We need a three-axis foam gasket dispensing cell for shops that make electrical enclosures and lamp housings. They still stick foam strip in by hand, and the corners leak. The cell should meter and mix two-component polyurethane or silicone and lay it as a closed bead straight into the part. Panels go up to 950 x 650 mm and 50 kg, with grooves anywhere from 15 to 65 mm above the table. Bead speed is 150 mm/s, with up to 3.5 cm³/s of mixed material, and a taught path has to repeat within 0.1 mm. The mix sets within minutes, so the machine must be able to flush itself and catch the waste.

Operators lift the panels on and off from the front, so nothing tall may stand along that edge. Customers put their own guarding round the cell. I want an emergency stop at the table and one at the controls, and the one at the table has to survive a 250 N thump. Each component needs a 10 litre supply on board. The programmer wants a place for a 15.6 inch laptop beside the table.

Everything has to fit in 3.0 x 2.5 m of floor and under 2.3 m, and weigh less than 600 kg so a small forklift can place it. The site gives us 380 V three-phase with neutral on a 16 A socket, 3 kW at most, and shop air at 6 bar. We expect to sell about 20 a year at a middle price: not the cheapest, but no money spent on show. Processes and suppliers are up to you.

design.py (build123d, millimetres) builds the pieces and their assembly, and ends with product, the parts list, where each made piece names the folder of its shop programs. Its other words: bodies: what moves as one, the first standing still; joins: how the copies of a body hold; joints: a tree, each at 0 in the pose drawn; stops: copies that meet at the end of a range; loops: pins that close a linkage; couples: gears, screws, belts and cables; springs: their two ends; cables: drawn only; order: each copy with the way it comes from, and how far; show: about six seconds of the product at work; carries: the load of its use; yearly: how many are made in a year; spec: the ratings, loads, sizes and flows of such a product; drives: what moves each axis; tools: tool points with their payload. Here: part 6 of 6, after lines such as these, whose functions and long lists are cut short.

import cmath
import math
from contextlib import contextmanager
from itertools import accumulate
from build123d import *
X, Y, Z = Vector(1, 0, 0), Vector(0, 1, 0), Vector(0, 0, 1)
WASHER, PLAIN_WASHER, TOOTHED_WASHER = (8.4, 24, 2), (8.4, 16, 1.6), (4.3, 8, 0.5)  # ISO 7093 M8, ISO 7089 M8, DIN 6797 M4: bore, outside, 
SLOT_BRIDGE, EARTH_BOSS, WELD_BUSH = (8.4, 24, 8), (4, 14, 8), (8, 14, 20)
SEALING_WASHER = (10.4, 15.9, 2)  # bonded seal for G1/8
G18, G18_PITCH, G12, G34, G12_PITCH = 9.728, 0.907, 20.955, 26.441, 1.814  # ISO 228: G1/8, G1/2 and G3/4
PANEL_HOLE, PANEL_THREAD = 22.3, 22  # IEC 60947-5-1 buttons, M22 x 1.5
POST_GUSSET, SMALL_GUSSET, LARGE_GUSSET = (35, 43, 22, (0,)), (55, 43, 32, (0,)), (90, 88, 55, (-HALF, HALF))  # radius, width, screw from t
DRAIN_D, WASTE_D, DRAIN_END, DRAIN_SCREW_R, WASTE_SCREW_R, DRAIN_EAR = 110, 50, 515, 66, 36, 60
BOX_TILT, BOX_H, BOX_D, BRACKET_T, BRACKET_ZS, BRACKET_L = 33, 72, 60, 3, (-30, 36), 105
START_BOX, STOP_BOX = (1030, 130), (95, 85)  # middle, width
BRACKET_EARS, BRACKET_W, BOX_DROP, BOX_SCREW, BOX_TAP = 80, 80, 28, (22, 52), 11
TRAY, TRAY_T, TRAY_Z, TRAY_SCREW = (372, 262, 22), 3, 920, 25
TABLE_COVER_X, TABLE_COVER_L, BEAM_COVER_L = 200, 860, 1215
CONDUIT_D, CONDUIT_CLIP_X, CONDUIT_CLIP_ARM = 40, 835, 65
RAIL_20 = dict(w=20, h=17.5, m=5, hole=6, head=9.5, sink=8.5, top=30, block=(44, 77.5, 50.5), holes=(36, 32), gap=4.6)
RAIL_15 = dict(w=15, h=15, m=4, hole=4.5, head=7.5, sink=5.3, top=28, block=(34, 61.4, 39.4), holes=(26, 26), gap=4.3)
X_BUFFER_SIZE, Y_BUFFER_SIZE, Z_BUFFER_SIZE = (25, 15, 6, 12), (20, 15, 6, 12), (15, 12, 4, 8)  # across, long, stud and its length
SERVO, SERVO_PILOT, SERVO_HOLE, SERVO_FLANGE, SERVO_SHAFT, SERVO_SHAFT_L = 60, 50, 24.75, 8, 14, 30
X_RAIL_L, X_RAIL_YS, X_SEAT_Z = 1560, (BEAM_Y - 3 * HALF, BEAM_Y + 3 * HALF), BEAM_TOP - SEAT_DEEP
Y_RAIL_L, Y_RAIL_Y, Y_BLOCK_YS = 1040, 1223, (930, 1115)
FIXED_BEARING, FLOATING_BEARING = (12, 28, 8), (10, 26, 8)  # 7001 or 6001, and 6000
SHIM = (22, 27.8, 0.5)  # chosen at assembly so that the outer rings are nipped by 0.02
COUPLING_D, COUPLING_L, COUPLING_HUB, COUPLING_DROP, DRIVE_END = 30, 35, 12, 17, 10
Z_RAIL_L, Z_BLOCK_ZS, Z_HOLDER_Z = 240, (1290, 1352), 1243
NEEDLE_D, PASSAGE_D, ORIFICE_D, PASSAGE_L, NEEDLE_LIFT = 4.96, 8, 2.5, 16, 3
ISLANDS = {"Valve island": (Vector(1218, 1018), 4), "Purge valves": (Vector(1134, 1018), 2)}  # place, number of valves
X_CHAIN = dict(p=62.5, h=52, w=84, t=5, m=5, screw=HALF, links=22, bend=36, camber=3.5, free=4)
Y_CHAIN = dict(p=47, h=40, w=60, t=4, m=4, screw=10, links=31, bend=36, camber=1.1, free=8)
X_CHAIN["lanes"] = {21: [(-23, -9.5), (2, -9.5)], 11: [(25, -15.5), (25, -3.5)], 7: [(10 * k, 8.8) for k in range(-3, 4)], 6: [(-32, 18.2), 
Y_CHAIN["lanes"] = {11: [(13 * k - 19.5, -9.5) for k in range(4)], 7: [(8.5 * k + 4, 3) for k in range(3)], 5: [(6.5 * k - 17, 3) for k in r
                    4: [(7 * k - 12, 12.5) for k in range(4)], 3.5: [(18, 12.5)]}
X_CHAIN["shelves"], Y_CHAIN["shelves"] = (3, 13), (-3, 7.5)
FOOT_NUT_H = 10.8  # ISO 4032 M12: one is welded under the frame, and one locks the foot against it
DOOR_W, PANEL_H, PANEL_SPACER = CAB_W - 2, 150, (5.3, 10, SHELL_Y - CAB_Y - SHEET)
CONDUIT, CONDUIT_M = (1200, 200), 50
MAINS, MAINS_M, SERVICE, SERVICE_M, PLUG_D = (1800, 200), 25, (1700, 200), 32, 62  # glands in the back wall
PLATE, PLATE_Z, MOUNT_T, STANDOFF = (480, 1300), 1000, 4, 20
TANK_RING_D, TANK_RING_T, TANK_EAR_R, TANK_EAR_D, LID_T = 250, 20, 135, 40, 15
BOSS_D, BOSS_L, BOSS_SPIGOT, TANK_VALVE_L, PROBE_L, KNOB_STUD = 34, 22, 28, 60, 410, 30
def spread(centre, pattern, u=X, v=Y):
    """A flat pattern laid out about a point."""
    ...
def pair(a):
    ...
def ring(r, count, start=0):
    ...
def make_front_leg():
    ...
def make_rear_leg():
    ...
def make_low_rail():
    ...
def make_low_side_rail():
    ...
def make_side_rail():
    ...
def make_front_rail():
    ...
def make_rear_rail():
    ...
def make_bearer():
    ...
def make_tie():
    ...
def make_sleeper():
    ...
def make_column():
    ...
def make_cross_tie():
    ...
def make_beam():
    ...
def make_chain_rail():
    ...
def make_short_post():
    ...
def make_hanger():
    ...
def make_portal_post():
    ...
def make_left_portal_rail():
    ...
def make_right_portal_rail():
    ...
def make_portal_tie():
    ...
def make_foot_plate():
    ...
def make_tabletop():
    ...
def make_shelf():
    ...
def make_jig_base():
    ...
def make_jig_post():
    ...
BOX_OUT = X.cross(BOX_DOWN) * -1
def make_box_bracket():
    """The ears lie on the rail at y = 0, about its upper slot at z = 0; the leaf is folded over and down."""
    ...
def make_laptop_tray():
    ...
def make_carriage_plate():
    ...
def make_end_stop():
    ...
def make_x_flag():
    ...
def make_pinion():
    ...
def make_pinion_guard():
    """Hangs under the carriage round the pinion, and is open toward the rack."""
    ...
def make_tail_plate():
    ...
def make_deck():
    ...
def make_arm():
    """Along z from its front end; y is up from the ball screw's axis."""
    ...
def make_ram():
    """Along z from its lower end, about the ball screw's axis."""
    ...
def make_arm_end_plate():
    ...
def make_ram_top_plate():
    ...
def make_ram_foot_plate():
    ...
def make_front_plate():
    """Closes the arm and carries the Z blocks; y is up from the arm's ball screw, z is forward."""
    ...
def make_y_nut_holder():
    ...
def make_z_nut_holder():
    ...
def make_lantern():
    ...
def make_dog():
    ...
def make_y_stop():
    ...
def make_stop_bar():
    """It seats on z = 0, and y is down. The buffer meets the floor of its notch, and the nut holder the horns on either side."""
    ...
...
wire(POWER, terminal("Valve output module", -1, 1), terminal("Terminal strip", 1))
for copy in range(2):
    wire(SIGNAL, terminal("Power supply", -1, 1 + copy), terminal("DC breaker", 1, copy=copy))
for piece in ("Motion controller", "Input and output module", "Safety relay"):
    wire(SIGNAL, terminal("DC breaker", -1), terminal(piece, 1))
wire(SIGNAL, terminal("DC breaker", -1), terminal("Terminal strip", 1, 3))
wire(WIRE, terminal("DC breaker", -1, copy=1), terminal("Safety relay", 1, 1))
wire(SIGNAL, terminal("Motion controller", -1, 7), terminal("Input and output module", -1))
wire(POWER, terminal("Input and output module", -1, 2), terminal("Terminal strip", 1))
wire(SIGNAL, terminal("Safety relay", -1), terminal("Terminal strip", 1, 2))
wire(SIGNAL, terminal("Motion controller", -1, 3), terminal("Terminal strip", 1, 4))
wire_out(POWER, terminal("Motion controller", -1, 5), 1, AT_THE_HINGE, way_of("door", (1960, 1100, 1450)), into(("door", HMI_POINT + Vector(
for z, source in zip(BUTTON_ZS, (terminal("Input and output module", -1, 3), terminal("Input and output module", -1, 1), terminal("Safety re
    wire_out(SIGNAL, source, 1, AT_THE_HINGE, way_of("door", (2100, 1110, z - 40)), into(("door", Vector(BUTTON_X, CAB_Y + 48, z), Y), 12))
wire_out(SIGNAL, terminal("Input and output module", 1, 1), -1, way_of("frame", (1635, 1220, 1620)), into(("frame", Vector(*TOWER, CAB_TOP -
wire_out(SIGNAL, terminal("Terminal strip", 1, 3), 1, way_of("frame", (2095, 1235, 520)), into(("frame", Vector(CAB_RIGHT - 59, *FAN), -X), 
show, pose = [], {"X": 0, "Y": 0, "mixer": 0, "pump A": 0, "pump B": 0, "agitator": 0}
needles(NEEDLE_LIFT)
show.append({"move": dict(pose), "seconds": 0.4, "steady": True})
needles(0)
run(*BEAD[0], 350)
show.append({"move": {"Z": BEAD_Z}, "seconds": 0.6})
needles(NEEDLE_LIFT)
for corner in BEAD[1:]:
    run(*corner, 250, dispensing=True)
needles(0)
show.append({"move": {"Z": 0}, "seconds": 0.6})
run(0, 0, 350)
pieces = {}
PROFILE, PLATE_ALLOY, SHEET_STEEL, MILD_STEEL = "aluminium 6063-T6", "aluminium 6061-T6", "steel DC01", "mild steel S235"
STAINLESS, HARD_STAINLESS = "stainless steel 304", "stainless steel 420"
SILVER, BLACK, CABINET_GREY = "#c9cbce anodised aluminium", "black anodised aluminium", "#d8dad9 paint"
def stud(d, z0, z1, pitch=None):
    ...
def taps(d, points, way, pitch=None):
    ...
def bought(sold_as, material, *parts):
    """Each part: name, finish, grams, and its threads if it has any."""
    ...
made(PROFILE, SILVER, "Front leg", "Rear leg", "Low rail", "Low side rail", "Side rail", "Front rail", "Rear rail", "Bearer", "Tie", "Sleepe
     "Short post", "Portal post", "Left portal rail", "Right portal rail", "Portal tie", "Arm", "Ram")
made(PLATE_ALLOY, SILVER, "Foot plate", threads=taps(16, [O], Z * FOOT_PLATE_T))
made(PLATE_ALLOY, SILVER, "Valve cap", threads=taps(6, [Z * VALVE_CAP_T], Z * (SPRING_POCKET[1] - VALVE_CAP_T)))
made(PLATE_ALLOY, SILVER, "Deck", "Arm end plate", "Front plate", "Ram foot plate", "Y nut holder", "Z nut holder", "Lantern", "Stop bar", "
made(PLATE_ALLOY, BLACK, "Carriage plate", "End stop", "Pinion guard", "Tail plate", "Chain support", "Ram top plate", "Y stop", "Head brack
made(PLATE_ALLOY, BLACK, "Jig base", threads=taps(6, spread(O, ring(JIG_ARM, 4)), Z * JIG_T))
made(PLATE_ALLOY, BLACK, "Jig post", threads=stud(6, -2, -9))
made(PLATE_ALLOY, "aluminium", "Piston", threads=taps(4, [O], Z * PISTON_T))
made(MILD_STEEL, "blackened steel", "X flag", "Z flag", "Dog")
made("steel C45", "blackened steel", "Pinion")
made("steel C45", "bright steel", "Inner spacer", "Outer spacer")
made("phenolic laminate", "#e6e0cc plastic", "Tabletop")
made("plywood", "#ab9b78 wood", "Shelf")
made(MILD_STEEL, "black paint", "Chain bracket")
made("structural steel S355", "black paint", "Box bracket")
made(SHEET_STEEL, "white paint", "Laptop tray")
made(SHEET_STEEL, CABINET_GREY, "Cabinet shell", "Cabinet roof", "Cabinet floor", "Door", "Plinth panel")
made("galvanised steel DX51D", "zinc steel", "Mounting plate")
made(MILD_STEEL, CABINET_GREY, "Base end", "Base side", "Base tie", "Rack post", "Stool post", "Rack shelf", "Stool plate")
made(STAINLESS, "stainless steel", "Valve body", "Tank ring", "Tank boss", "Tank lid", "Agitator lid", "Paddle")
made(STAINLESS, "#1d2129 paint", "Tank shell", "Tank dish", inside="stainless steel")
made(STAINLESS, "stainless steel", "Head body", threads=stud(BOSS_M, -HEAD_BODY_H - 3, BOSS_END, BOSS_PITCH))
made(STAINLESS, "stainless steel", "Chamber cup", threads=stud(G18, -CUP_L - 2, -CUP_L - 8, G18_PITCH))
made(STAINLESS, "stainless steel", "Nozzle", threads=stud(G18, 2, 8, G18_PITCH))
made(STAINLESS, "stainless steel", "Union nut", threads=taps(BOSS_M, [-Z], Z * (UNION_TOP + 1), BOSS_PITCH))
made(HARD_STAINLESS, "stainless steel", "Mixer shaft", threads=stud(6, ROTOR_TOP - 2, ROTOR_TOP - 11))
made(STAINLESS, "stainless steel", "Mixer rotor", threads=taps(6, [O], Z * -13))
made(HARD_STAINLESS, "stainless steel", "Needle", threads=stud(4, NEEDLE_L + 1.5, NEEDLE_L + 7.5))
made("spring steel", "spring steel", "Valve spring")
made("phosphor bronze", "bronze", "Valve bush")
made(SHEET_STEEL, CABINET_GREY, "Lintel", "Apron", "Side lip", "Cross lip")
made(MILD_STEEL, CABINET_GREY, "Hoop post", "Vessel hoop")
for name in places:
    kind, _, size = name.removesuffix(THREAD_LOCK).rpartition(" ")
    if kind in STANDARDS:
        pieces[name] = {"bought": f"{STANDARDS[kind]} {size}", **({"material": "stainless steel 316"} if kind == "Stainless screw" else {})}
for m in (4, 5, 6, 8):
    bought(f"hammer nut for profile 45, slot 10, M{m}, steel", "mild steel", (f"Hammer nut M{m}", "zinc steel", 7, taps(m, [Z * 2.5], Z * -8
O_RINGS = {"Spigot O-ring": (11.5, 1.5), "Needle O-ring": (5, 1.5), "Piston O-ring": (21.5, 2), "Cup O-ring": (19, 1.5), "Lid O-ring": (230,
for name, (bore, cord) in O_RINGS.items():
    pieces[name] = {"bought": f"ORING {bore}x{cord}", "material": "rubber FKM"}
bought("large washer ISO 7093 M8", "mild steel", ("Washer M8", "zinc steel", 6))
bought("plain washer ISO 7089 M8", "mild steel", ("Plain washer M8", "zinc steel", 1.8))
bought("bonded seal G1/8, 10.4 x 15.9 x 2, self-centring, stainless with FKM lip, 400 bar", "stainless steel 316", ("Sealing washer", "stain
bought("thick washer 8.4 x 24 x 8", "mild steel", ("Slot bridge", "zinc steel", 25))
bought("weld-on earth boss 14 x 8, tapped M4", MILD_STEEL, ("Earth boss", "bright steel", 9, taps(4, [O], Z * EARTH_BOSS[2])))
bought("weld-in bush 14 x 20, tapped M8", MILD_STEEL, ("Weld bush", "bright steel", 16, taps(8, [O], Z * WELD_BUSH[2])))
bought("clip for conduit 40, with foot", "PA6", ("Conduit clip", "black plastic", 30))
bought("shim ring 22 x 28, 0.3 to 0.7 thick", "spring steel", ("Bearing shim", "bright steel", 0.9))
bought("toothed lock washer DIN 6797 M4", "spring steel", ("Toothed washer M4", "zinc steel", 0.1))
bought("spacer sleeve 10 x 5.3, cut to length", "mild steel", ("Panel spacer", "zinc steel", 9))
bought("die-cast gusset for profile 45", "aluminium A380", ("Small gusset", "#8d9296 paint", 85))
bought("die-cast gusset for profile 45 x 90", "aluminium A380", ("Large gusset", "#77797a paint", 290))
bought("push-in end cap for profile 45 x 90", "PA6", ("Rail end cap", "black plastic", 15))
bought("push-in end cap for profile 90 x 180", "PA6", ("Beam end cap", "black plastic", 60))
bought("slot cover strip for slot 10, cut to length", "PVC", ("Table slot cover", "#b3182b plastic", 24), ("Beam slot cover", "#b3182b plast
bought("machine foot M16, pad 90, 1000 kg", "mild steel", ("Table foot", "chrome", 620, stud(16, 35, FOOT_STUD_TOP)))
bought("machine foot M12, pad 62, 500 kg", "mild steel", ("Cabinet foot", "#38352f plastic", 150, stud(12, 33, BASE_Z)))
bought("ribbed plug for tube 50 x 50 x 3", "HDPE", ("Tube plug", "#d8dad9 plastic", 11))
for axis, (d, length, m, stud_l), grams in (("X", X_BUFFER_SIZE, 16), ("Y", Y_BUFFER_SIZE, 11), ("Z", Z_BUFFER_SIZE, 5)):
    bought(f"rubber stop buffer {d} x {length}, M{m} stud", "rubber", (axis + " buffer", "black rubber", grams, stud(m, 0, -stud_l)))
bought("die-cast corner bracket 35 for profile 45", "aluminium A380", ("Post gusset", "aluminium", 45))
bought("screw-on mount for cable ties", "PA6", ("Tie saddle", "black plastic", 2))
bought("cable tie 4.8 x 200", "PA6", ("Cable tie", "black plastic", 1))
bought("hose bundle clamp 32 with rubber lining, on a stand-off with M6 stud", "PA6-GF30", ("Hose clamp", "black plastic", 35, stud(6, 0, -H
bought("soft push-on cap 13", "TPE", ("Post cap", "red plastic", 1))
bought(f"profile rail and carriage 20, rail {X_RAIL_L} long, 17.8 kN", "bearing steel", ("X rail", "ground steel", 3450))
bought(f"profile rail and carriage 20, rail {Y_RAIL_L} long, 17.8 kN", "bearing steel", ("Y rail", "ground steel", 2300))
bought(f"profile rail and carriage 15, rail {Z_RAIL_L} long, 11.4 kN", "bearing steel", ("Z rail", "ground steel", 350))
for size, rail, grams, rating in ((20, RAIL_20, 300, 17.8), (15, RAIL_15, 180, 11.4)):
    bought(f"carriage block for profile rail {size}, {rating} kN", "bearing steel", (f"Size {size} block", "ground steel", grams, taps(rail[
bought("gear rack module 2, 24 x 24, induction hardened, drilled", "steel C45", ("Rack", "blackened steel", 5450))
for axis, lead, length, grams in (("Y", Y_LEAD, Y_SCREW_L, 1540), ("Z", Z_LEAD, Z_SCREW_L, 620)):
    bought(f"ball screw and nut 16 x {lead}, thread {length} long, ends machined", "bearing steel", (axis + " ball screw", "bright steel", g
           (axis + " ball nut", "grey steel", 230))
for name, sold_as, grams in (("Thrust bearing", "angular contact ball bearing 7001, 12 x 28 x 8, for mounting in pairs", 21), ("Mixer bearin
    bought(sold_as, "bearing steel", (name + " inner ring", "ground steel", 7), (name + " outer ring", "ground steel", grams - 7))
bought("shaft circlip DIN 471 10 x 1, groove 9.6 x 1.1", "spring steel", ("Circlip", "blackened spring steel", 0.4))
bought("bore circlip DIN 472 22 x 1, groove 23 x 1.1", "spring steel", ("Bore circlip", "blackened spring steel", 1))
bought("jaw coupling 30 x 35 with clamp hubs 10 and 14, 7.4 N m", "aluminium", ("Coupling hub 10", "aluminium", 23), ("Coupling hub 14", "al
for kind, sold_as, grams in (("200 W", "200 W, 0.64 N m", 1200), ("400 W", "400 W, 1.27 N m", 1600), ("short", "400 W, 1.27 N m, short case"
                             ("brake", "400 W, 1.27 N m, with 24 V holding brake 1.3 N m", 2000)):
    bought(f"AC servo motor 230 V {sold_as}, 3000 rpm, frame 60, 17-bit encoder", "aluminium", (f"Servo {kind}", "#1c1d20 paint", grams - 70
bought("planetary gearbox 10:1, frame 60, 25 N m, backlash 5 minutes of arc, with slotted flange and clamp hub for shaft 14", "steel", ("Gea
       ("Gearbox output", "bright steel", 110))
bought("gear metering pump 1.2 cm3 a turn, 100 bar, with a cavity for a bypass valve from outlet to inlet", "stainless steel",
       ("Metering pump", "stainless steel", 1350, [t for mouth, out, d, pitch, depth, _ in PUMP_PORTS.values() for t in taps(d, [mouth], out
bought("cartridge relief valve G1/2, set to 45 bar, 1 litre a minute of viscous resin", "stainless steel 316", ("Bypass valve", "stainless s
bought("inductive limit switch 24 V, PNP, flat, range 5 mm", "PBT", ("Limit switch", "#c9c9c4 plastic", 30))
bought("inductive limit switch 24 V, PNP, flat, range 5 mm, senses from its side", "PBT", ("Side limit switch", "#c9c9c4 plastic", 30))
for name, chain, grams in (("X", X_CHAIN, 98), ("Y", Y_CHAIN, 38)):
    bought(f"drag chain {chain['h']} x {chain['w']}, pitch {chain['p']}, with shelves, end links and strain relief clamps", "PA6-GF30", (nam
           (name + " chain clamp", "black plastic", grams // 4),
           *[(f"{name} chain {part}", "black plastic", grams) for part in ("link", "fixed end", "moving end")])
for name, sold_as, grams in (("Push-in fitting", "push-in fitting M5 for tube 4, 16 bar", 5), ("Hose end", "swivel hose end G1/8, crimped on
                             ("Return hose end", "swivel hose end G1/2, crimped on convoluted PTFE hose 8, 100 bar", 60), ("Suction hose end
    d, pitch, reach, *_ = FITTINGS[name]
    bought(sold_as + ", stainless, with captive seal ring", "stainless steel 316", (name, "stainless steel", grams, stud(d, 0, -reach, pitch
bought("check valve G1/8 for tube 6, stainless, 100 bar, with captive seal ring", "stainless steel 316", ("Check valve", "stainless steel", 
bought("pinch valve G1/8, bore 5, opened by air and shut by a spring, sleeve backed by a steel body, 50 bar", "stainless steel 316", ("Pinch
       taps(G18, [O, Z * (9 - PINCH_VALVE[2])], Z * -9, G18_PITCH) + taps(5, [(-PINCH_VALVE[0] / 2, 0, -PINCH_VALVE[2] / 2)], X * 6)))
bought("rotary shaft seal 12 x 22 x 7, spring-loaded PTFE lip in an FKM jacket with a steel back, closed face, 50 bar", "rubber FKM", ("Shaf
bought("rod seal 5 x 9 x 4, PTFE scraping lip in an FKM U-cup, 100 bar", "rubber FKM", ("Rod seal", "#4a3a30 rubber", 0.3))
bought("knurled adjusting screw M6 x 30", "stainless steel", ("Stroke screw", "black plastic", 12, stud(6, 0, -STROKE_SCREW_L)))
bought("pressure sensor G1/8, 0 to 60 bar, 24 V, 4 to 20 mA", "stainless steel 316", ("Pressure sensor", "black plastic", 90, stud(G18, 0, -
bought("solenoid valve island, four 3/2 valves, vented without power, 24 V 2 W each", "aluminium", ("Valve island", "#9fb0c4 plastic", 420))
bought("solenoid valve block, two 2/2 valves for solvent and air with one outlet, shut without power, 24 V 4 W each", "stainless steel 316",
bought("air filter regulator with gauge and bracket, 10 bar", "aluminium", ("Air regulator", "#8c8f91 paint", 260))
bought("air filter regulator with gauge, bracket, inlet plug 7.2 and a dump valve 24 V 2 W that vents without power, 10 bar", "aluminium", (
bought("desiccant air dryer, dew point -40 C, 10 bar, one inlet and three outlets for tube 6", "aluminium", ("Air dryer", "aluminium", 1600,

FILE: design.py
bought("air sparger G1/2 with needle valve, non-return valve and sintered tip, for tube 6", "stainless steel 316", ("Sparger", "stainless steel", 240, stud(G12, 0, -LID_T, G12_PITCH)))
bought("ball valve G3/4 with capped coupling for a drum pump's hose, stainless, 16 bar", "stainless steel 316", ("Filling valve", "stainless steel", 380, stud(G34, 0, -LID_T, G12_PITCH)))
bought("back-pressure valve G1/2, set by hand from 2 to 30 bar, stainless, 100 bar", "stainless steel 316",
       ("Back-pressure valve", "stainless steel", 290, stud(G12, 0, -LID_T, G12_PITCH) + taps(G12, [Z * BACK_PRESSURE_H], Z * -13, G12_PITCH)))
bought("air regulator G1/2 with gauge and vent, 0 to 4 bar", "brass", ("Tank regulator", "brass", 330, stud(G12, 0, -LID_T, G12_PITCH)))
bought("junction box 100 x 100 with terminals, IP65", "ABS", ("Junction box", "#d3d0d2 plastic", 240))
for name, sold_as, r, start, grams in (("Drain", "drain pipe 110 with branch 50", DRAIN_SCREW_R, DRAIN_EAR, 520), ("Waste pipe", "offset waste pipe 50", WASTE_SCREW_R, 90, 160)):
    bought(sold_as + " and screw flange", "PP", (name, "#66666a plastic", grams, taps(4, spread(O, ring(r, 3, start)), Z * -10)))
bought("bin 25 litres", "PP", ("Bin", "#efe9e6 plastic", 980))
bought("lid for bin 25 litres, with two holes for pipe 50", "PP", ("Front bin lid", "#efe9e6 plastic", 210))
bought("lid for bin 25 litres, with a hole for pipe 110", "PP", ("Rear bin lid", "#efe9e6 plastic", 200))
bought("star knob 50 like DIN 6336, with a protruding steel hub 18 and an M10x30 stud in one piece", "PA6-GF30", ("Star knob", "black plastic", 63, stud(10, 0, -KNOB_STUD)))
bought("level and temperature probe G1/2, 24 V", "stainless steel 316", ("Level probe", "black plastic", 260, stud(G12, 0, -LID_T, G12_PITCH)))
bought("relief valve G1/2, 4.5 bar", "brass", ("Relief valve", "brass", 130, stud(G12, 0, -LID_T, G12_PITCH)))
bought("ball valve G1/2 with a strainer of 0.5 mm under a side cap, with end for hose 16, stainless", "stainless steel 316", ("Tank valve", "stainless steel", 290, stud(G12, 0, 12, G12_PITCH)))
bought("agitator gear motor 230 V 60 W, 60 rpm, 8 N m, with sealed stainless shaft and speed encoder", "aluminium", ("Agitator motor", "#1c1d20 paint", 4200),
       ("Agitator shaft", "stainless steel", 640, taps(5, spread((0, -PADDLE_FLAT, PADDLE_Z), pair(15), Z, X), Y * 12)))
bought("pressure vessel 10 litres for cleaner, 6 bar, with relief valve", STAINLESS, ("Cleaner vessel", "polished stainless steel", 4600))

for name, (_, w), sold_as in (("Start", START_BOX, "control station with start and stop buttons, 24 V"), ("Stop", STOP_BOX, "emergency stop station, 40 mm head, 2 NC, 24 V")):
    faces = [("green button", "#2fae85 plastic"), ("red button", "#d9463f plastic")] if name == "Start" else [("mushroom", "#d9362f plastic")]
    bought(sold_as, "ABS", (name + " box base", "black plastic", 110, taps(4, spread((0, BOX_H / 2 - BOX_SCREW[1]), pair(BOX_SCREW[0])), Z * BOX_TAP)), (name + " box lid", "#f0a012 plastic", 90),
           (name + " box collar", "chrome", 30), (name + " box gland", "#c8c8c4 plastic", 8), *[(f"{name} box {face}", finish, 6) for face, finish in faces])
M22 = stud(PANEL_THREAD, 0, -14, 1.5)
IN_M22 = taps(PANEL_THREAD, [O], Z * -13, 1.5)
for name, sold_as, face, finish in (("Door button", "lit push button 22 mm, 24 V, 1 NO", "face", "#27b37e plastic"),
                                    ("Emergency stop", "emergency stop button 22 mm, 40 mm head, 2 NC", "head", "#d9362f plastic")):
    bought(sold_as + ", with label holder", "PA6", (name + " barrel", "black plastic", 16, M22), (f"{name} {face}", finish, 8), (name + " block", "grey plastic", 30, IN_M22))
bought("main isolator switch, 4 poles, 400 V 25 A", "PA6", ("Isolator plate", "black plastic", 30, M22), ("Isolator knob", "#a32a26 plastic", 20), ("Isolator block", "grey plastic", 130, IN_M22))
bought("HMI touch screen 8 inch, 24 V 8 W", "PC", ("Touch panel", "#23262c plastic", 800), ("Touch panel screen", "#dfe8f2 plastic", 120), ("Touch panel clamp", "zinc steel", 80))
bought("signal tower 50 mm with buzzer, 24 V 3 W", "PC", ("Tower base", "#d6d6cc plastic", 120, M22), ("Tower cap", "#d6d6cc plastic", 12),
       *[(f"Tower {colour} lens", finish, 45) for colour, finish in (("green", "#3fe0b0 plastic"), ("amber", "#e09a14 plastic"), ("red", "#b01f24 plastic"))])
bought("filter fan 24 V 6 W, 55 m3/h, for cut-out 125", "ABS", ("Filter fan", "#c4c6c2 plastic", 420))
bought("outlet filter for cut-out 125", "ABS", ("Outlet filter", "#c4c6c2 plastic", 140))
for name, sold_as, m, grams in (("Conduit gland", "conduit gland M50 x 1.5 for conduit 40", CONDUIT_M, 70), ("Cable gland", "cable gland M25 x 1.5 with strain relief", MAINS_M, 18),
                                ("Service gland", "cable gland M32 x 1.5 with strain relief and an insert for ten leads", SERVICE_M, 32)):
    bought(sold_as, "PA6", (name, "black plastic", grams, stud(m, 0, -12, 1.5)))
PANEL_NUTS = {"Panel nut M22": (22, 27, 5), "Gland nut M25": (25, 32, 6), "Gland nut M32": (32, 41, 7), "Gland nut M50": (50, 60, 8)}
for name, (m, _, h) in PANEL_NUTS.items():
    bought(f"panel lock nut M{m} x 1.5", "PA6", (name, "grey plastic", m / 5, taps(m, [O], Z * h, 1.5)))
bought("quarter-turn cabinet lock with escutcheon and friction seal", "zinc", ("Lock body", "#23262c paint", 130, M22), ("Lock spindle", "chrome", 30), ("Lock tongue", "zinc steel", 12))
bought("concealed weld-on lift-off hinge 10 x 50, with a stop at 105 degrees", MILD_STEEL, ("Hinge foot", CABINET_GREY, 65), ("Hinge socket", CABINET_GREY, 65))
bought("self-adhesive door gasket 12 x 10, soft closed-cell EPDM foam", "foam", ("Door gasket", "black rubber", 60))
bought("self-adhesive rating plate 120 x 40", "aluminium", ("Rating plate", "#9a9c9e paint", 6))
bought("hexagon standoff M6 x 20, tapped through, steel", "mild steel", ("Standoff", "zinc steel", 9, taps(6, [O], Z * STANDOFF)))
bought("DIN rail 35 x 7.5, cut to length", "mild steel", ("DIN rail", "zinc steel", 150))
bought("slotted wiring duct 40 x 60", "PVC", ("Wiring duct", "grey plastic", 170))
for name, sold_as, grams in (("Main breaker", "circuit breaker 3 poles and neutral, 400 V C16", 480), ("Control breaker", "circuit breaker 1 pole, 230 V C4", 120), ("Power supply", "power supply 230 V to 24 V 10 A", 1000),
                             ("DC breaker", "electronic circuit breaker 1 pole, 24 V DC 3 A", 70),
                             ("Motion controller", "PLC with motion control for six axes, 24 V", 480), ("Input and output module", "module with 16 inputs, 16 outputs and 4 analogue inputs, 24 V", 220),
                             ("Valve output module", "module with 8 outputs 24 V 0.5 A, and a load supply of its own", 120),
                             ("Safety relay", "two-channel safety relay, 24 V, with instant and delayed contacts of 6 A and a feedback loop", 450),
                             ("Contactor", "contactor 4 poles, 400 V 18 A, coil 24 V, with mirror contact", 480), ("Agitator relay", "relay 230 V 6 A, coil 24 V", 60),
                             ("Earth terminals", "earth terminal blocks 4 mm2, 10 ways", 170), ("Terminal strip", "terminal strip 2.5 mm2, two tiers, 60 ways", 480)):
    bought(sold_as + ", with clip for DIN rail", "PA6", (name, "#c8cacb plastic", grams))
bought("servo drive 230 V 400 W, 2.6 A, 7.8 A peak, with brake output and safe torque off", "aluminium", ("Servo drive", "#2a2c30 plastic", 1500))
bought("mains filter 3 phases and neutral, 400 V 16 A", "mild steel", ("Mains filter", "zinc steel", 900))
bought("earth lug M4 for 2.5 mm2", "copper", ("Earth lug", "tin", 1.5))
bought("CEE mains plug 400 V 16 A, 5 poles", "PA6", ("Mains plug", "red plastic", 180))
bought("laptop 15.6 inch", "ABS", ("Laptop", "#24262d plastic", 2200), ("Laptop screen", "#f2f3f7 plastic", 300))
bought("support arm with wall plate, 15 kg", "aluminium", ("Support arm", "#b4b6ba paint", 3400, taps(4, [p - SUPPORT - Z * TRAY_T for p in TRAY_SCREWS], Z * -8)))
for name in ("Circlip", "Bore circlip", "Table slot cover", "Beam slot cover"):
    pieces[name]["flexible"] = True


flows = []
for letter in "AB":
    medium, feed, lifted, seated = "polyurethane or silicone, component " + letter, list(ports["feed " + letter][1] - Z * 3), {"needle " + letter: NEEDLE_LIFT}, {"needle " + letter: 0}
    flows += [{"of": medium, "bar": 40, "in": feed, "out": list(TIP + Z), "open": lifted, "shut": seated, "bore": ORIFICE_D},
              {"of": medium, "bar": 40, "in": feed, "out": list(ports["return " + letter][1] - Z * 3), "open": seated, "shut": lifted, "bore": ORIFICE_D}]
flows.append({"of": "solvent", "bar": 6, "in": list(ports["purge"][1] + Y * 3), "out": list(TIP + Z), "bore": ORIFICE_D})


def placed(piece, part):
    return [spot * part for spot in places[piece]]


if __name__ == "__main__":
    assembly = Compound(children=[
        *placed("Front leg", make_front_leg()),  # Front leg
        *placed("Rear leg", make_rear_leg()),  # Rear leg
        *placed("Low rail", make_low_rail()),  # Low rail
        *placed("Low side rail", make_low_side_rail()),  # Low side rail
        *placed("Side rail", make_side_rail()),  # Side rail
        *placed("Front rail", make_front_rail()),  # Front rail
        *placed("Rear rail", make_rear_rail()),  # Rear rail
        *placed("Bearer", make_bearer()),  # Bearer
        *placed("Tie", make_tie()),  # Tie
        *placed("Sleeper", make_sleeper()),  # Sleeper
        *placed("Column", make_column()),  # Column
        *placed("Cross tie", make_cross_tie()),  # Cross tie
        *placed("Beam", make_beam()),  # Beam
        *placed("Chain rail", make_chain_rail()),  # Chain rail
        *placed("Hanger", make_hanger()),  # Hanger
        *placed("Short post", make_short_post()),  # Short post
        *placed("Portal post", make_portal_post()),  # Portal post
        *placed("Left portal rail", make_left_portal_rail()),  # Left portal rail
        *placed("Right portal rail", make_right_portal_rail()),  # Right portal rail
        *placed("Portal tie", make_portal_tie()),  # Portal tie
        *placed("Arm", make_arm()),  # Arm
        *placed("Ram", make_ram()),  # Ram
        *placed("Foot plate", make_foot_plate()),  # Foot plate
        *placed("Valve cap", make_valve_cap()),  # Valve cap
        *placed("Deck", make_deck()),  # Deck
        *placed("Arm end plate", make_arm_end_plate()),  # Arm end plate
        *placed("Front plate", make_front_plate()),  # Front plate
        *placed("Ram foot plate", make_ram_foot_plate()),  # Ram foot plate
        *placed("Y nut holder", make_y_nut_holder()),  # Y nut holder
        *placed("Z nut holder", make_z_nut_holder()),  # Z nut holder
        *placed("Lantern", make_lantern()),  # Lantern
        *placed("Stop bar", make_stop_bar()),  # Stop bar
        *placed("Valve cylinder", make_valve_cylinder()),  # Valve cylinder
        *placed("Carriage plate", make_carriage_plate()),  # Carriage plate
        *placed("End stop", make_end_stop()),  # End stop
        *placed("Pinion guard", make_pinion_guard()),  # Pinion guard
        *placed("Tail plate", make_tail_plate()),  # Tail plate
        *placed("Chain support", make_chain_support()),  # Chain support
        *placed("Ram top plate", make_ram_top_plate()),  # Ram top plate
        *placed("Y stop", make_y_stop()),  # Y stop
        *placed("Head bracket", make_head_bracket()),  # Head bracket
        *placed("Mixer housing", make_mixer_housing()),  # Mixer housing
        *placed("Jig base", make_jig_base()),  # Jig base
        *placed("Jig post", make_jig_post()),  # Jig post
        *placed("Piston", make_piston()),  # Piston
        *placed("X flag", make_x_flag()),  # X flag
        *placed("Z flag", make_z_flag()),  # Z flag
        *placed("Dog", make_dog()),  # Dog
        *placed("Pinion", make_pinion()),  # Pinion
        *placed("Inner spacer", make_inner_spacer()),  # Inner spacer
        *placed("Outer spacer", make_outer_spacer()),  # Outer spacer
        *placed("Tabletop", make_tabletop()),  # Tabletop
        *placed("Shelf", make_shelf()),  # Shelf
        *placed("Chain bracket", make_chain_bracket()),  # Chain bracket
        *placed("Box bracket", make_box_bracket()),  # Box bracket
        *placed("Laptop tray", make_laptop_tray()),  # Laptop tray
        *placed("Cabinet shell", make_cabinet_shell()),  # Cabinet shell
        *placed("Cabinet roof", make_cabinet_roof()),  # Cabinet roof
        *placed("Cabinet floor", make_cabinet_floor()),  # Cabinet floor
        *placed("Door", make_door()),  # Door
        *placed("Plinth panel", make_plinth_panel()),  # Plinth panel
        *placed("Mounting plate", make_mounting_plate()),  # Mounting plate
        *placed("Base end", make_base_end()),  # Base end
        *placed("Base side", make_base_side()),  # Base side
        *placed("Base tie", make_base_tie()),  # Base tie
        *placed("Rack post", make_rack_post()),  # Rack post
        *placed("Stool post", make_stool_post()),  # Stool post
        *placed("Rack shelf", make_rack_shelf()),  # Rack shelf
        *placed("Stool plate", make_stool_plate()),  # Stool plate
        *placed("Valve body", make_valve_body()),  # Valve body
        *placed("Tank ring", make_tank_ring()),  # Tank ring
        *placed("Tank boss", make_tank_boss()),  # Tank boss
        *placed("Tank lid", make_tank_lid()),  # Tank lid
        *placed("Agitator lid", make_agitator_lid()),  # Agitator lid
        *placed("Paddle", make_paddle()),  # Paddle
        *placed("Tank shell", make_tank_shell()),  # Tank shell
        *placed("Tank dish", make_tank_dish()),  # Tank dish
        *placed("Head body", make_head_body()),  # Head body
        *placed("Chamber cup", make_chamber_cup()),  # Chamber cup
        *placed("Nozzle", make_nozzle()),  # Nozzle
        *placed("Union nut", make_union_nut()),  # Union nut
        *placed("Mixer shaft", make_mixer_shaft()),  # Mixer shaft
        *placed("Mixer rotor", make_mixer_rotor()),  # Mixer rotor
        *placed("Needle", make_needle()),  # Needle
        *placed("Valve spring", make_valve_spring()),  # Valve spring
        *placed("Valve bush", make_valve_bush()),  # Valve bush
        *placed("Lintel", make_lintel()),  # Lintel
        *placed("Apron", make_apron()),  # Apron
        *placed("Side lip", make_side_lip()),  # Side lip
        *placed("Cross lip", make_cross_lip()),  # Cross lip
        *placed("Hoop post", make_hoop_post()),  # Hoop post
        *placed("Vessel hoop", make_vessel_hoop()),  # Vessel hoop
        *placed("Dowel 5x16", make_dowel()),  # Dowel 5x16
        *placed("Button screw M8x25, thread lock", make_button_screw(8, 25)),  # Button screw M8x25, thread lock
        *placed("Cap screw M8x16", make_cap_screw(8, 16)),  # Cap screw M8x16
        *placed("Nut M16", make_nut(16, 24, 14.8)),  # Nut M16
        *placed("Button screw M4x8", make_button_screw(4, 8)),  # Button screw M4x8
        *placed("Cap screw M8x110", make_cap_screw(8, 110)),  # Cap screw M8x110
        *placed("Cap screw M8x25", make_cap_screw(8, 25)),  # Cap screw M8x25
        *placed("Cap screw M5x20", make_cap_screw(5, 20)),  # Cap screw M5x20
        *placed("Cap screw M6x25", make_cap_screw(6, 25)),  # Cap screw M6x25
        *placed("Cap screw M4x16", make_cap_screw(4, 16)),  # Cap screw M4x16
        *placed("Cap screw M8x30", make_cap_screw(8, 30)),  # Cap screw M8x30
        *placed("Cap screw M5x25", make_cap_screw(5, 25)),  # Cap screw M5x25
        *placed("Cap screw M6x55", make_cap_screw(6, 55)),  # Cap screw M6x55
        *placed("Cap screw M5x16", make_cap_screw(5, 16)),  # Cap screw M5x16
        *placed("Button screw M5x20", make_button_screw(5, 20)),  # Button screw M5x20
        *placed("Cap screw M8x50", make_cap_screw(8, 50)),  # Cap screw M8x50
        *placed("Set screw M5x6, thread lock", make_set_screw(5, 6)),  # Set screw M5x6, thread lock
        *placed("Cap screw M5x12, thread lock", make_cap_screw(5, 12)),  # Cap screw M5x12, thread lock
        *placed("Lock nut M12x1, thread lock", make_nut(12, 18, 6)),  # Lock nut M12x1, thread lock
        *placed("Cap screw M6x70", make_cap_screw(6, 70)),  # Cap screw M6x70
        *placed("Cap screw M4x20", make_cap_screw(4, 20)),  # Cap screw M4x20
        *placed("Cap screw M5x30", make_cap_screw(5, 30)),  # Cap screw M5x30
        *placed("Cap screw M8x20", make_cap_screw(8, 20)),  # Cap screw M8x20
        *placed("Cap screw M5x50", make_cap_screw(5, 50)),  # Cap screw M5x50
        *placed("Cap screw M4x100", make_cap_screw(4, 100)),  # Cap screw M4x100
        *placed("Thin nut M6", make_nut(6, 10, 3)),  # Thin nut M6
        *placed("Cap screw M5x65", make_cap_screw(5, 65)),  # Cap screw M5x65
        *placed("Sunk screw M5x16", make_sunk_screw(5, 16)),  # Sunk screw M5x16
        *placed("Sunk screw M5x10, thread lock", make_sunk_screw(5, 10)),  # Sunk screw M5x10, thread lock
        *placed("Sunk screw M4x12", make_sunk_screw(4, 12)),  # Sunk screw M4x12
        *placed("Sunk screw M4x8, thread lock", make_sunk_screw(4, 8)),  # Sunk screw M4x8, thread lock
        *placed("Sunk screw M8x20", make_sunk_screw(8, 20)),  # Sunk screw M8x20
        *placed("Sunk screw M4x16", make_sunk_screw(4, 16)),  # Sunk screw M4x16
        *placed("Nut M8", make_nut(8, 13, 6.8)),  # Nut M8
        *placed("Button screw M4x12", make_button_screw(4, 12)),  # Button screw M4x12
        *placed("Cap screw M6x12", make_cap_screw(6, 12)),  # Cap screw M6x12
        *placed("Button screw M4x10", make_button_screw(4, 10)),  # Button screw M4x10
        *placed("Nut M12", make_nut(12, 18, FOOT_NUT_H)),  # Nut M12
        *placed("Clinch nut M5", make_clinch_nut()),  # Clinch nut M5
        *placed("Button screw M6x10", make_button_screw(6, 10)),  # Button screw M6x10
        *placed("Button screw M4x6", make_button_screw(4, 6)),  # Button screw M4x6
        *placed("Button screw M5x30", make_button_screw(5, 30)),  # Button screw M5x30
        *placed("Cap screw M10x16", make_cap_screw(10, 16)),  # Cap screw M10x16
        *placed("Cap screw M6x16", make_cap_screw(6, 16)),  # Cap screw M6x16
        *placed("Stainless screw M5x12, thread lock", make_cap_screw(5, 12)),  # Stainless screw M5x12, thread lock
        *placed("Hammer nut M4", make_hammer_nut(4)),  # Hammer nut M4
        *placed("Hammer nut M5", make_hammer_nut(5)),  # Hammer nut M5
        *placed("Hammer nut M6", make_hammer_nut(6)),  # Hammer nut M6
        *placed("Hammer nut M8", make_hammer_nut(8)),  # Hammer nut M8
        *placed("Spigot O-ring", make_o_ring(*O_RINGS["Spigot O-ring"])),  # Spigot O-ring
        *placed("Needle O-ring", make_o_ring(*O_RINGS["Needle O-ring"])),  # Needle O-ring
        *placed("Piston O-ring", make_o_ring(*O_RINGS["Piston O-ring"])),  # Piston O-ring
        *placed("Cup O-ring", make_o_ring(*O_RINGS["Cup O-ring"])),  # Cup O-ring
        *placed("Lid O-ring", make_o_ring(*O_RINGS["Lid O-ring"])),  # Lid O-ring
        *placed("Agitator O-ring", make_o_ring(*O_RINGS["Agitator O-ring"])),  # Agitator O-ring
        *placed("Washer M8", sleeve(*WASHER)),  # Washer M8
        *placed("Plain washer M8", sleeve(*PLAIN_WASHER)),  # Plain washer M8
        *placed("Sealing washer", sleeve(*SEALING_WASHER)),  # Sealing washer
        *placed("Slot bridge", sleeve(*SLOT_BRIDGE)),  # Slot bridge

        *placed("Earth boss", sleeve(*EARTH_BOSS)),  # Earth boss
        *placed("Weld bush", sleeve(*WELD_BUSH)),  # Weld bush
        *placed("Conduit clip", make_conduit_clip()),  # Conduit clip
        *placed("Bearing shim", sleeve(*SHIM)),  # Bearing shim
        *placed("Toothed washer M4", sleeve(*TOOTHED_WASHER)),  # Toothed washer M4
        *placed("Panel spacer", sleeve(*PANEL_SPACER)),  # Panel spacer
        *placed("Post gusset", make_gusset(POST_GUSSET)),  # Post gusset
        *placed("Small gusset", make_gusset(SMALL_GUSSET)),  # Small gusset
        *placed("Large gusset", make_gusset(LARGE_GUSSET)),  # Large gusset
        *placed("Rail end cap", make_end_cap(2, 1)),  # Rail end cap
        *placed("Beam end cap", make_end_cap(4, 2)),  # Beam end cap
        *placed("Table slot cover", make_slot_cover(TABLE_COVER_L)),  # Table slot cover
        *placed("Beam slot cover", make_slot_cover(BEAM_COVER_L)),  # Beam slot cover
        *placed("Table foot", make_table_foot()),  # Table foot
        *placed("Cabinet foot", make_cabinet_foot()),  # Cabinet foot
        *placed("Tube plug", make_tube_plug()),  # Tube plug
        *placed("X buffer", make_buffer(X_BUFFER_SIZE)),  # X buffer
        *placed("Y buffer", make_buffer(Y_BUFFER_SIZE)),  # Y buffer
        *placed("Z buffer", make_buffer(Z_BUFFER_SIZE)),  # Z buffer
        *placed("Tie saddle", make_saddle()),  # Tie saddle
        *placed("Cable tie", make_cable_tie()),  # Cable tie
        *placed("Hose clamp", make_hose_clamp()),  # Hose clamp
        *placed("Post cap", make_post_cap()),  # Post cap
        *placed("X rail", make_rail(RAIL_20, X_RAIL_L)),  # X rail
        *placed("Y rail", make_rail(RAIL_20, Y_RAIL_L)),  # Y rail
        *placed("Z rail", make_rail(RAIL_15, Z_RAIL_L)),  # Z rail
        *placed("Size 20 block", make_block(RAIL_20)),  # Size 20 block
        *placed("Size 15 block", make_block(RAIL_15)),  # Size 15 block
        *placed("Rack", make_rack()),  # Rack
        *placed("Y ball screw", make_ball_screw(Y_SCREW_L)),  # Y ball screw
        *placed("Y ball nut", make_ball_nut(57)),  # Y ball nut
        *placed("Z ball screw", make_ball_screw(Z_SCREW_L)),  # Z ball screw
        *placed("Z ball nut", make_ball_nut(50)),  # Z ball nut
        *placed("Thrust bearing inner ring", make_inner_ring(FIXED_BEARING)),  # Thrust bearing inner ring
        *placed("Thrust bearing outer ring", make_outer_ring(FIXED_BEARING)),  # Thrust bearing outer ring
        *placed("Mixer bearing inner ring", make_inner_ring(FIXED_BEARING)),  # Mixer bearing inner ring
        *placed("Mixer bearing outer ring", make_outer_ring(FIXED_BEARING)),  # Mixer bearing outer ring
        *placed("End bearing inner ring", make_inner_ring(FLOATING_BEARING)),  # End bearing inner ring
        *placed("End bearing outer ring", make_outer_ring(FLOATING_BEARING)),  # End bearing outer ring
        *placed("Circlip", make_circlip()),  # Circlip
        *placed("Bore circlip", make_bore_circlip()),  # Bore circlip
        *placed("Coupling hub 10", make_coupling_hub(DRIVE_END)),  # Coupling hub 10
        *placed("Coupling hub 14", make_coupling_hub(SERVO_SHAFT)),  # Coupling hub 14
        *placed("Coupling spider", make_spider()),  # Coupling spider
        *placed("Servo 200 W", make_servo(SERVOS["200 W"])),  # Servo 200 W
        *placed("Servo 200 W rotor", make_servo_rotor()),  # Servo 200 W rotor
        *placed("Servo 400 W", make_servo(SERVOS["400 W"])),  # Servo 400 W
        *placed("Servo 400 W rotor", make_servo_rotor()),  # Servo 400 W rotor
        *placed("Servo short", make_servo(SERVOS["short"])),  # Servo short
        *placed("Servo short rotor", make_servo_rotor()),  # Servo short rotor
        *placed("Servo brake", make_servo(SERVOS["brake"])),  # Servo brake
        *placed("Servo brake rotor", make_servo_rotor()),  # Servo brake rotor
        *placed("Gearbox", make_gearbox()),  # Gearbox
        *placed("Gearbox input", make_gearbox_input()),  # Gearbox input
        *placed("Gearbox output", make_gearbox_output()),  # Gearbox output
        *placed("Metering pump", make_pump()),  # Metering pump
        *placed("Metering pump gear", make_pump_gear()),  # Metering pump gear
        *placed("Limit switch", make_switch()),  # Limit switch
        *placed("Side limit switch", make_switch()),  # Side limit switch
        *placed("X chain pin", make_chain_pin(X_CHAIN)),  # X chain pin
        *placed("X chain clamp", make_chain_clamp(X_CHAIN)),  # X chain clamp
        *placed("X chain link", make_chain_link(X_CHAIN)),  # X chain link
        *placed("X chain fixed end", make_chain_end(X_CHAIN, False)),  # X chain fixed end
        *placed("X chain moving end", make_chain_end(X_CHAIN, True)),  # X chain moving end
        *placed("Y chain pin", make_chain_pin(Y_CHAIN)),  # Y chain pin
        *placed("Y chain clamp", make_chain_clamp(Y_CHAIN)),  # Y chain clamp
        *placed("Y chain link", make_chain_link(Y_CHAIN)),  # Y chain link
        *placed("Y chain fixed end", make_chain_end(Y_CHAIN, False)),  # Y chain fixed end
        *placed("Y chain moving end", make_chain_end(Y_CHAIN, True)),  # Y chain moving end
        *placed("Push-in fitting", make_fitting(FITTINGS["Push-in fitting"])),  # Push-in fitting
        *placed("Hose end", make_fitting(FITTINGS["Hose end"])),  # Hose end
        *placed("Return hose end", make_fitting(FITTINGS["Return hose end"])),  # Return hose end
        *placed("Suction hose end", make_fitting(FITTINGS["Suction hose end"])),  # Suction hose end
        *placed("Check valve", make_check_valve()),  # Check valve
        *placed("Pinch valve", make_pinch_valve()),  # Pinch valve
        *placed("Shaft seal", make_shaft_seal()),  # Shaft seal
        *placed("Rod seal", make_rod_seal()),  # Rod seal
        *placed("Bypass valve", make_bypass_valve()),  # Bypass valve
        *placed("Stroke screw", make_stroke_screw()),  # Stroke screw
        *placed("Pressure sensor", make_pressure_sensor()),  # Pressure sensor
        *placed("Valve island", make_valve_island(ISLANDS["Valve island"][1])),  # Valve island
        *placed("Purge valves", make_valve_island(ISLANDS["Purge valves"][1])),  # Purge valves
        *placed("Air regulator", make_regulator()),  # Air regulator
        *placed("Service unit", make_regulator(inlet=True)),  # Service unit
        *placed("Tank regulator", make_tank_regulator()),  # Tank regulator
        *placed("Air dryer", make_dryer()),  # Air dryer
        *placed("Sparger", make_sparger()),  # Sparger
        *placed("Filling valve", make_filling_valve()),  # Filling valve
        *placed("Back-pressure valve", make_back_pressure_valve()),  # Back-pressure valve
        *placed("Junction box", make_junction_box()),  # Junction box
        *placed("Drain", make_drain()),  # Drain
        *placed("Waste pipe", make_waste_pipe()),  # Waste pipe
        *placed("Bin", make_bin()),  # Bin
        *placed("Front bin lid", make_bin_lid(0, FRONT_BIN_PIPES)),  # Front bin lid
        *placed("Rear bin lid", make_bin_lid(1, REAR_BIN_PIPES)),  # Rear bin lid
        *placed("Star knob", make_star_knob()),  # Star knob
        *placed("Level probe", make_probe()),  # Level probe
        *placed("Relief valve", make_relief_valve()),  # Relief valve
        *placed("Tank valve", make_tank_valve()),  # Tank valve
        *placed("Agitator motor", make_agitator()),  # Agitator motor
        *placed("Agitator shaft", make_agitator_shaft()),  # Agitator shaft
        *placed("Cleaner vessel", make_vessel()),  # Cleaner vessel
        *placed("Start box base", make_box_half(START_BOX[1], (0, BOX_D / 2))),  # Start box base
        *placed("Start box lid", make_box_half(START_BOX[1], (BOX_D / 2, BOX_D))),  # Start box lid
        *placed("Start box collar", make_box_collar()),  # Start box collar
        *placed("Start box gland", make_box_gland()),  # Start box gland
        *placed("Start box green button", make_button_face()),  # Start box green button
        *placed("Start box red button", make_button_face()),  # Start box red button
        *placed("Stop box base", make_box_half(STOP_BOX[1], (0, BOX_D / 2))),  # Stop box base
        *placed("Stop box lid", make_box_half(STOP_BOX[1], (BOX_D / 2, BOX_D))),  # Stop box lid
        *placed("Stop box collar", make_box_collar()),  # Stop box collar
        *placed("Stop box gland", make_box_gland()),  # Stop box gland
        *placed("Stop box mushroom", make_mushroom()),  # Stop box mushroom
        *placed("Door button barrel", make_button_barrel()),  # Door button barrel
        *placed("Door button face", make_button_face()),  # Door button face
        *placed("Door button block", make_contact_block(30, 40, 48)),  # Door button block
        *placed("Emergency stop barrel", make_button_barrel()),  # Emergency stop barrel
        *placed("Emergency stop head", make_mushroom()),  # Emergency stop head
        *placed("Emergency stop block", make_contact_block(30, 40, 48)),  # Emergency stop block
        *placed("Isolator plate", make_isolator_plate()),  # Isolator plate
        *placed("Isolator knob", make_isolator_knob()),  # Isolator knob
        *placed("Isolator block", make_contact_block(50, 60, 70)),  # Isolator block
        *placed("Touch panel", make_panel_bezel()),  # Touch panel
        *placed("Touch panel screen", make_panel_screen()),  # Touch panel screen
        *placed("Touch panel clamp", make_panel_clamp()),  # Touch panel clamp
        *placed("Tower base", make_tower_base()),  # Tower base
        *placed("Tower cap", make_tower_cap()),  # Tower cap
        *placed("Tower green lens", make_tower_lens()),  # Tower green lens
        *placed("Tower amber lens", make_tower_lens()),  # Tower amber lens
        *placed("Tower red lens", make_tower_lens()),  # Tower red lens
        *placed("Filter fan", make_louvre(60)),  # Filter fan
        *placed("Outlet filter", make_louvre(20)),  # Outlet filter
        *placed("Conduit gland", make_gland(CONDUIT_M, CONDUIT_D)),  # Conduit gland
        *placed("Cable gland", make_gland(MAINS_M, 17)),  # Cable gland
        *placed("Service gland", make_gland(SERVICE_M, 21)),  # Service gland
        *placed("Panel nut M22", make_nut(*PANEL_NUTS["Panel nut M22"])),  # Panel nut M22
        *placed("Gland nut M25", make_nut(*PANEL_NUTS["Gland nut M25"])),  # Gland nut M25
        *placed("Gland nut M32", make_nut(*PANEL_NUTS["Gland nut M32"])),  # Gland nut M32
        *placed("Gland nut M50", make_nut(*PANEL_NUTS["Gland nut M50"])),  # Gland nut M50
        *placed("Lock body", make_lock_body()),  # Lock body
        *placed("Lock spindle", make_lock_spindle()),  # Lock spindle
        *placed("Lock tongue", make_lock_tongue()),  # Lock tongue
        *placed("Hinge foot", make_hinge_foot()),  # Hinge foot
        *placed("Hinge socket", make_hinge_socket()),  # Hinge socket
        *placed("Door gasket", make_door_gasket()),  # Door gasket
        *placed("Rating plate", make_rating_plate()),  # Rating plate
        *placed("Standoff", make_standoff()),  # Standoff
        *placed("DIN rail", make_din_rail()),  # DIN rail
        *placed("Wiring duct", make_duct()),  # Wiring duct
        *placed("Main breaker", make_din_device(*DEVICES["Main breaker"][0])),  # Main breaker
        *placed("Control breaker", make_din_device(*DEVICES["Control breaker"][0])),  # Control breaker
        *placed("Power supply", make_din_device(*DEVICES["Power supply"][0])),  # Power supply
        *placed("DC breaker", make_din_device(*DEVICES["DC breaker"][0])),  # DC breaker
        *placed("Motion controller", make_din_device(*DEVICES["Motion controller"][0])),  # Motion controller
        *placed("Input and output module", make_din_device(*DEVICES["Input and output module"][0])),  # Input and output module
        *placed("Valve output module", make_din_device(*DEVICES["Valve output module"][0])),  # Valve output module
        *placed("Safety relay", make_din_device(*DEVICES["Safety relay"][0])),  # Safety relay
        *placed("Contactor", make_din_device(*DEVICES["Contactor"][0])),  # Contactor
        *placed("Agitator relay", make_din_device(*DEVICES["Agitator relay"][0])),  # Agitator relay
        *placed("Earth terminals", make_din_device(*DEVICES["Earth terminals"][0])),  # Earth terminals
        *placed("Terminal strip", make_din_device(*DEVICES["Terminal strip"][0])),  # Terminal strip
        *placed("Servo drive", make_servo_drive()),  # Servo drive
        *placed("Mains filter", make_mains_filter()),  # Mains filter
        *placed("Earth lug", make_earth_lug()),  # Earth lug
        *placed("Mains plug", make_mains_plug()),  # Mains plug
        *placed("Laptop", make_laptop()),  # Laptop
        *placed("Laptop screen", make_laptop_screen()),  # Laptop screen
        *placed("Support arm", make_support_arm()),  # Support arm
    ])

product = {
    "name": "Three-axis foam gasket dispensing robot cell",
    "yearly": 20,
    "pieces": pieces,
    "bodies": bodies,
    "joins": joins,
    "joints": joints,
    "stops": stops,
    "loops": loops,
    "couples": couples,
    "springs": springs,
    "drives": drives,
    "tools": [{"on": nozzle, "at": list(TIP), "payload_kg": 1}],
    "cables": cables,
    "order": benches[0],
    "show": show,
    "carries": [{"on": ["Tabletop-1"], "newtons": 500}],
    "spec": {"grams": 460000, "volts": 380, "watts": 3000, "flows": flows, "loads": [{"in": f"Tank shell-{n}", "bar": 4.5} for n in (1, 2)] + [{"on": "Stop box mushroom-1", "newtons": 250, "way": list(-BOX_OUT)}]},
}
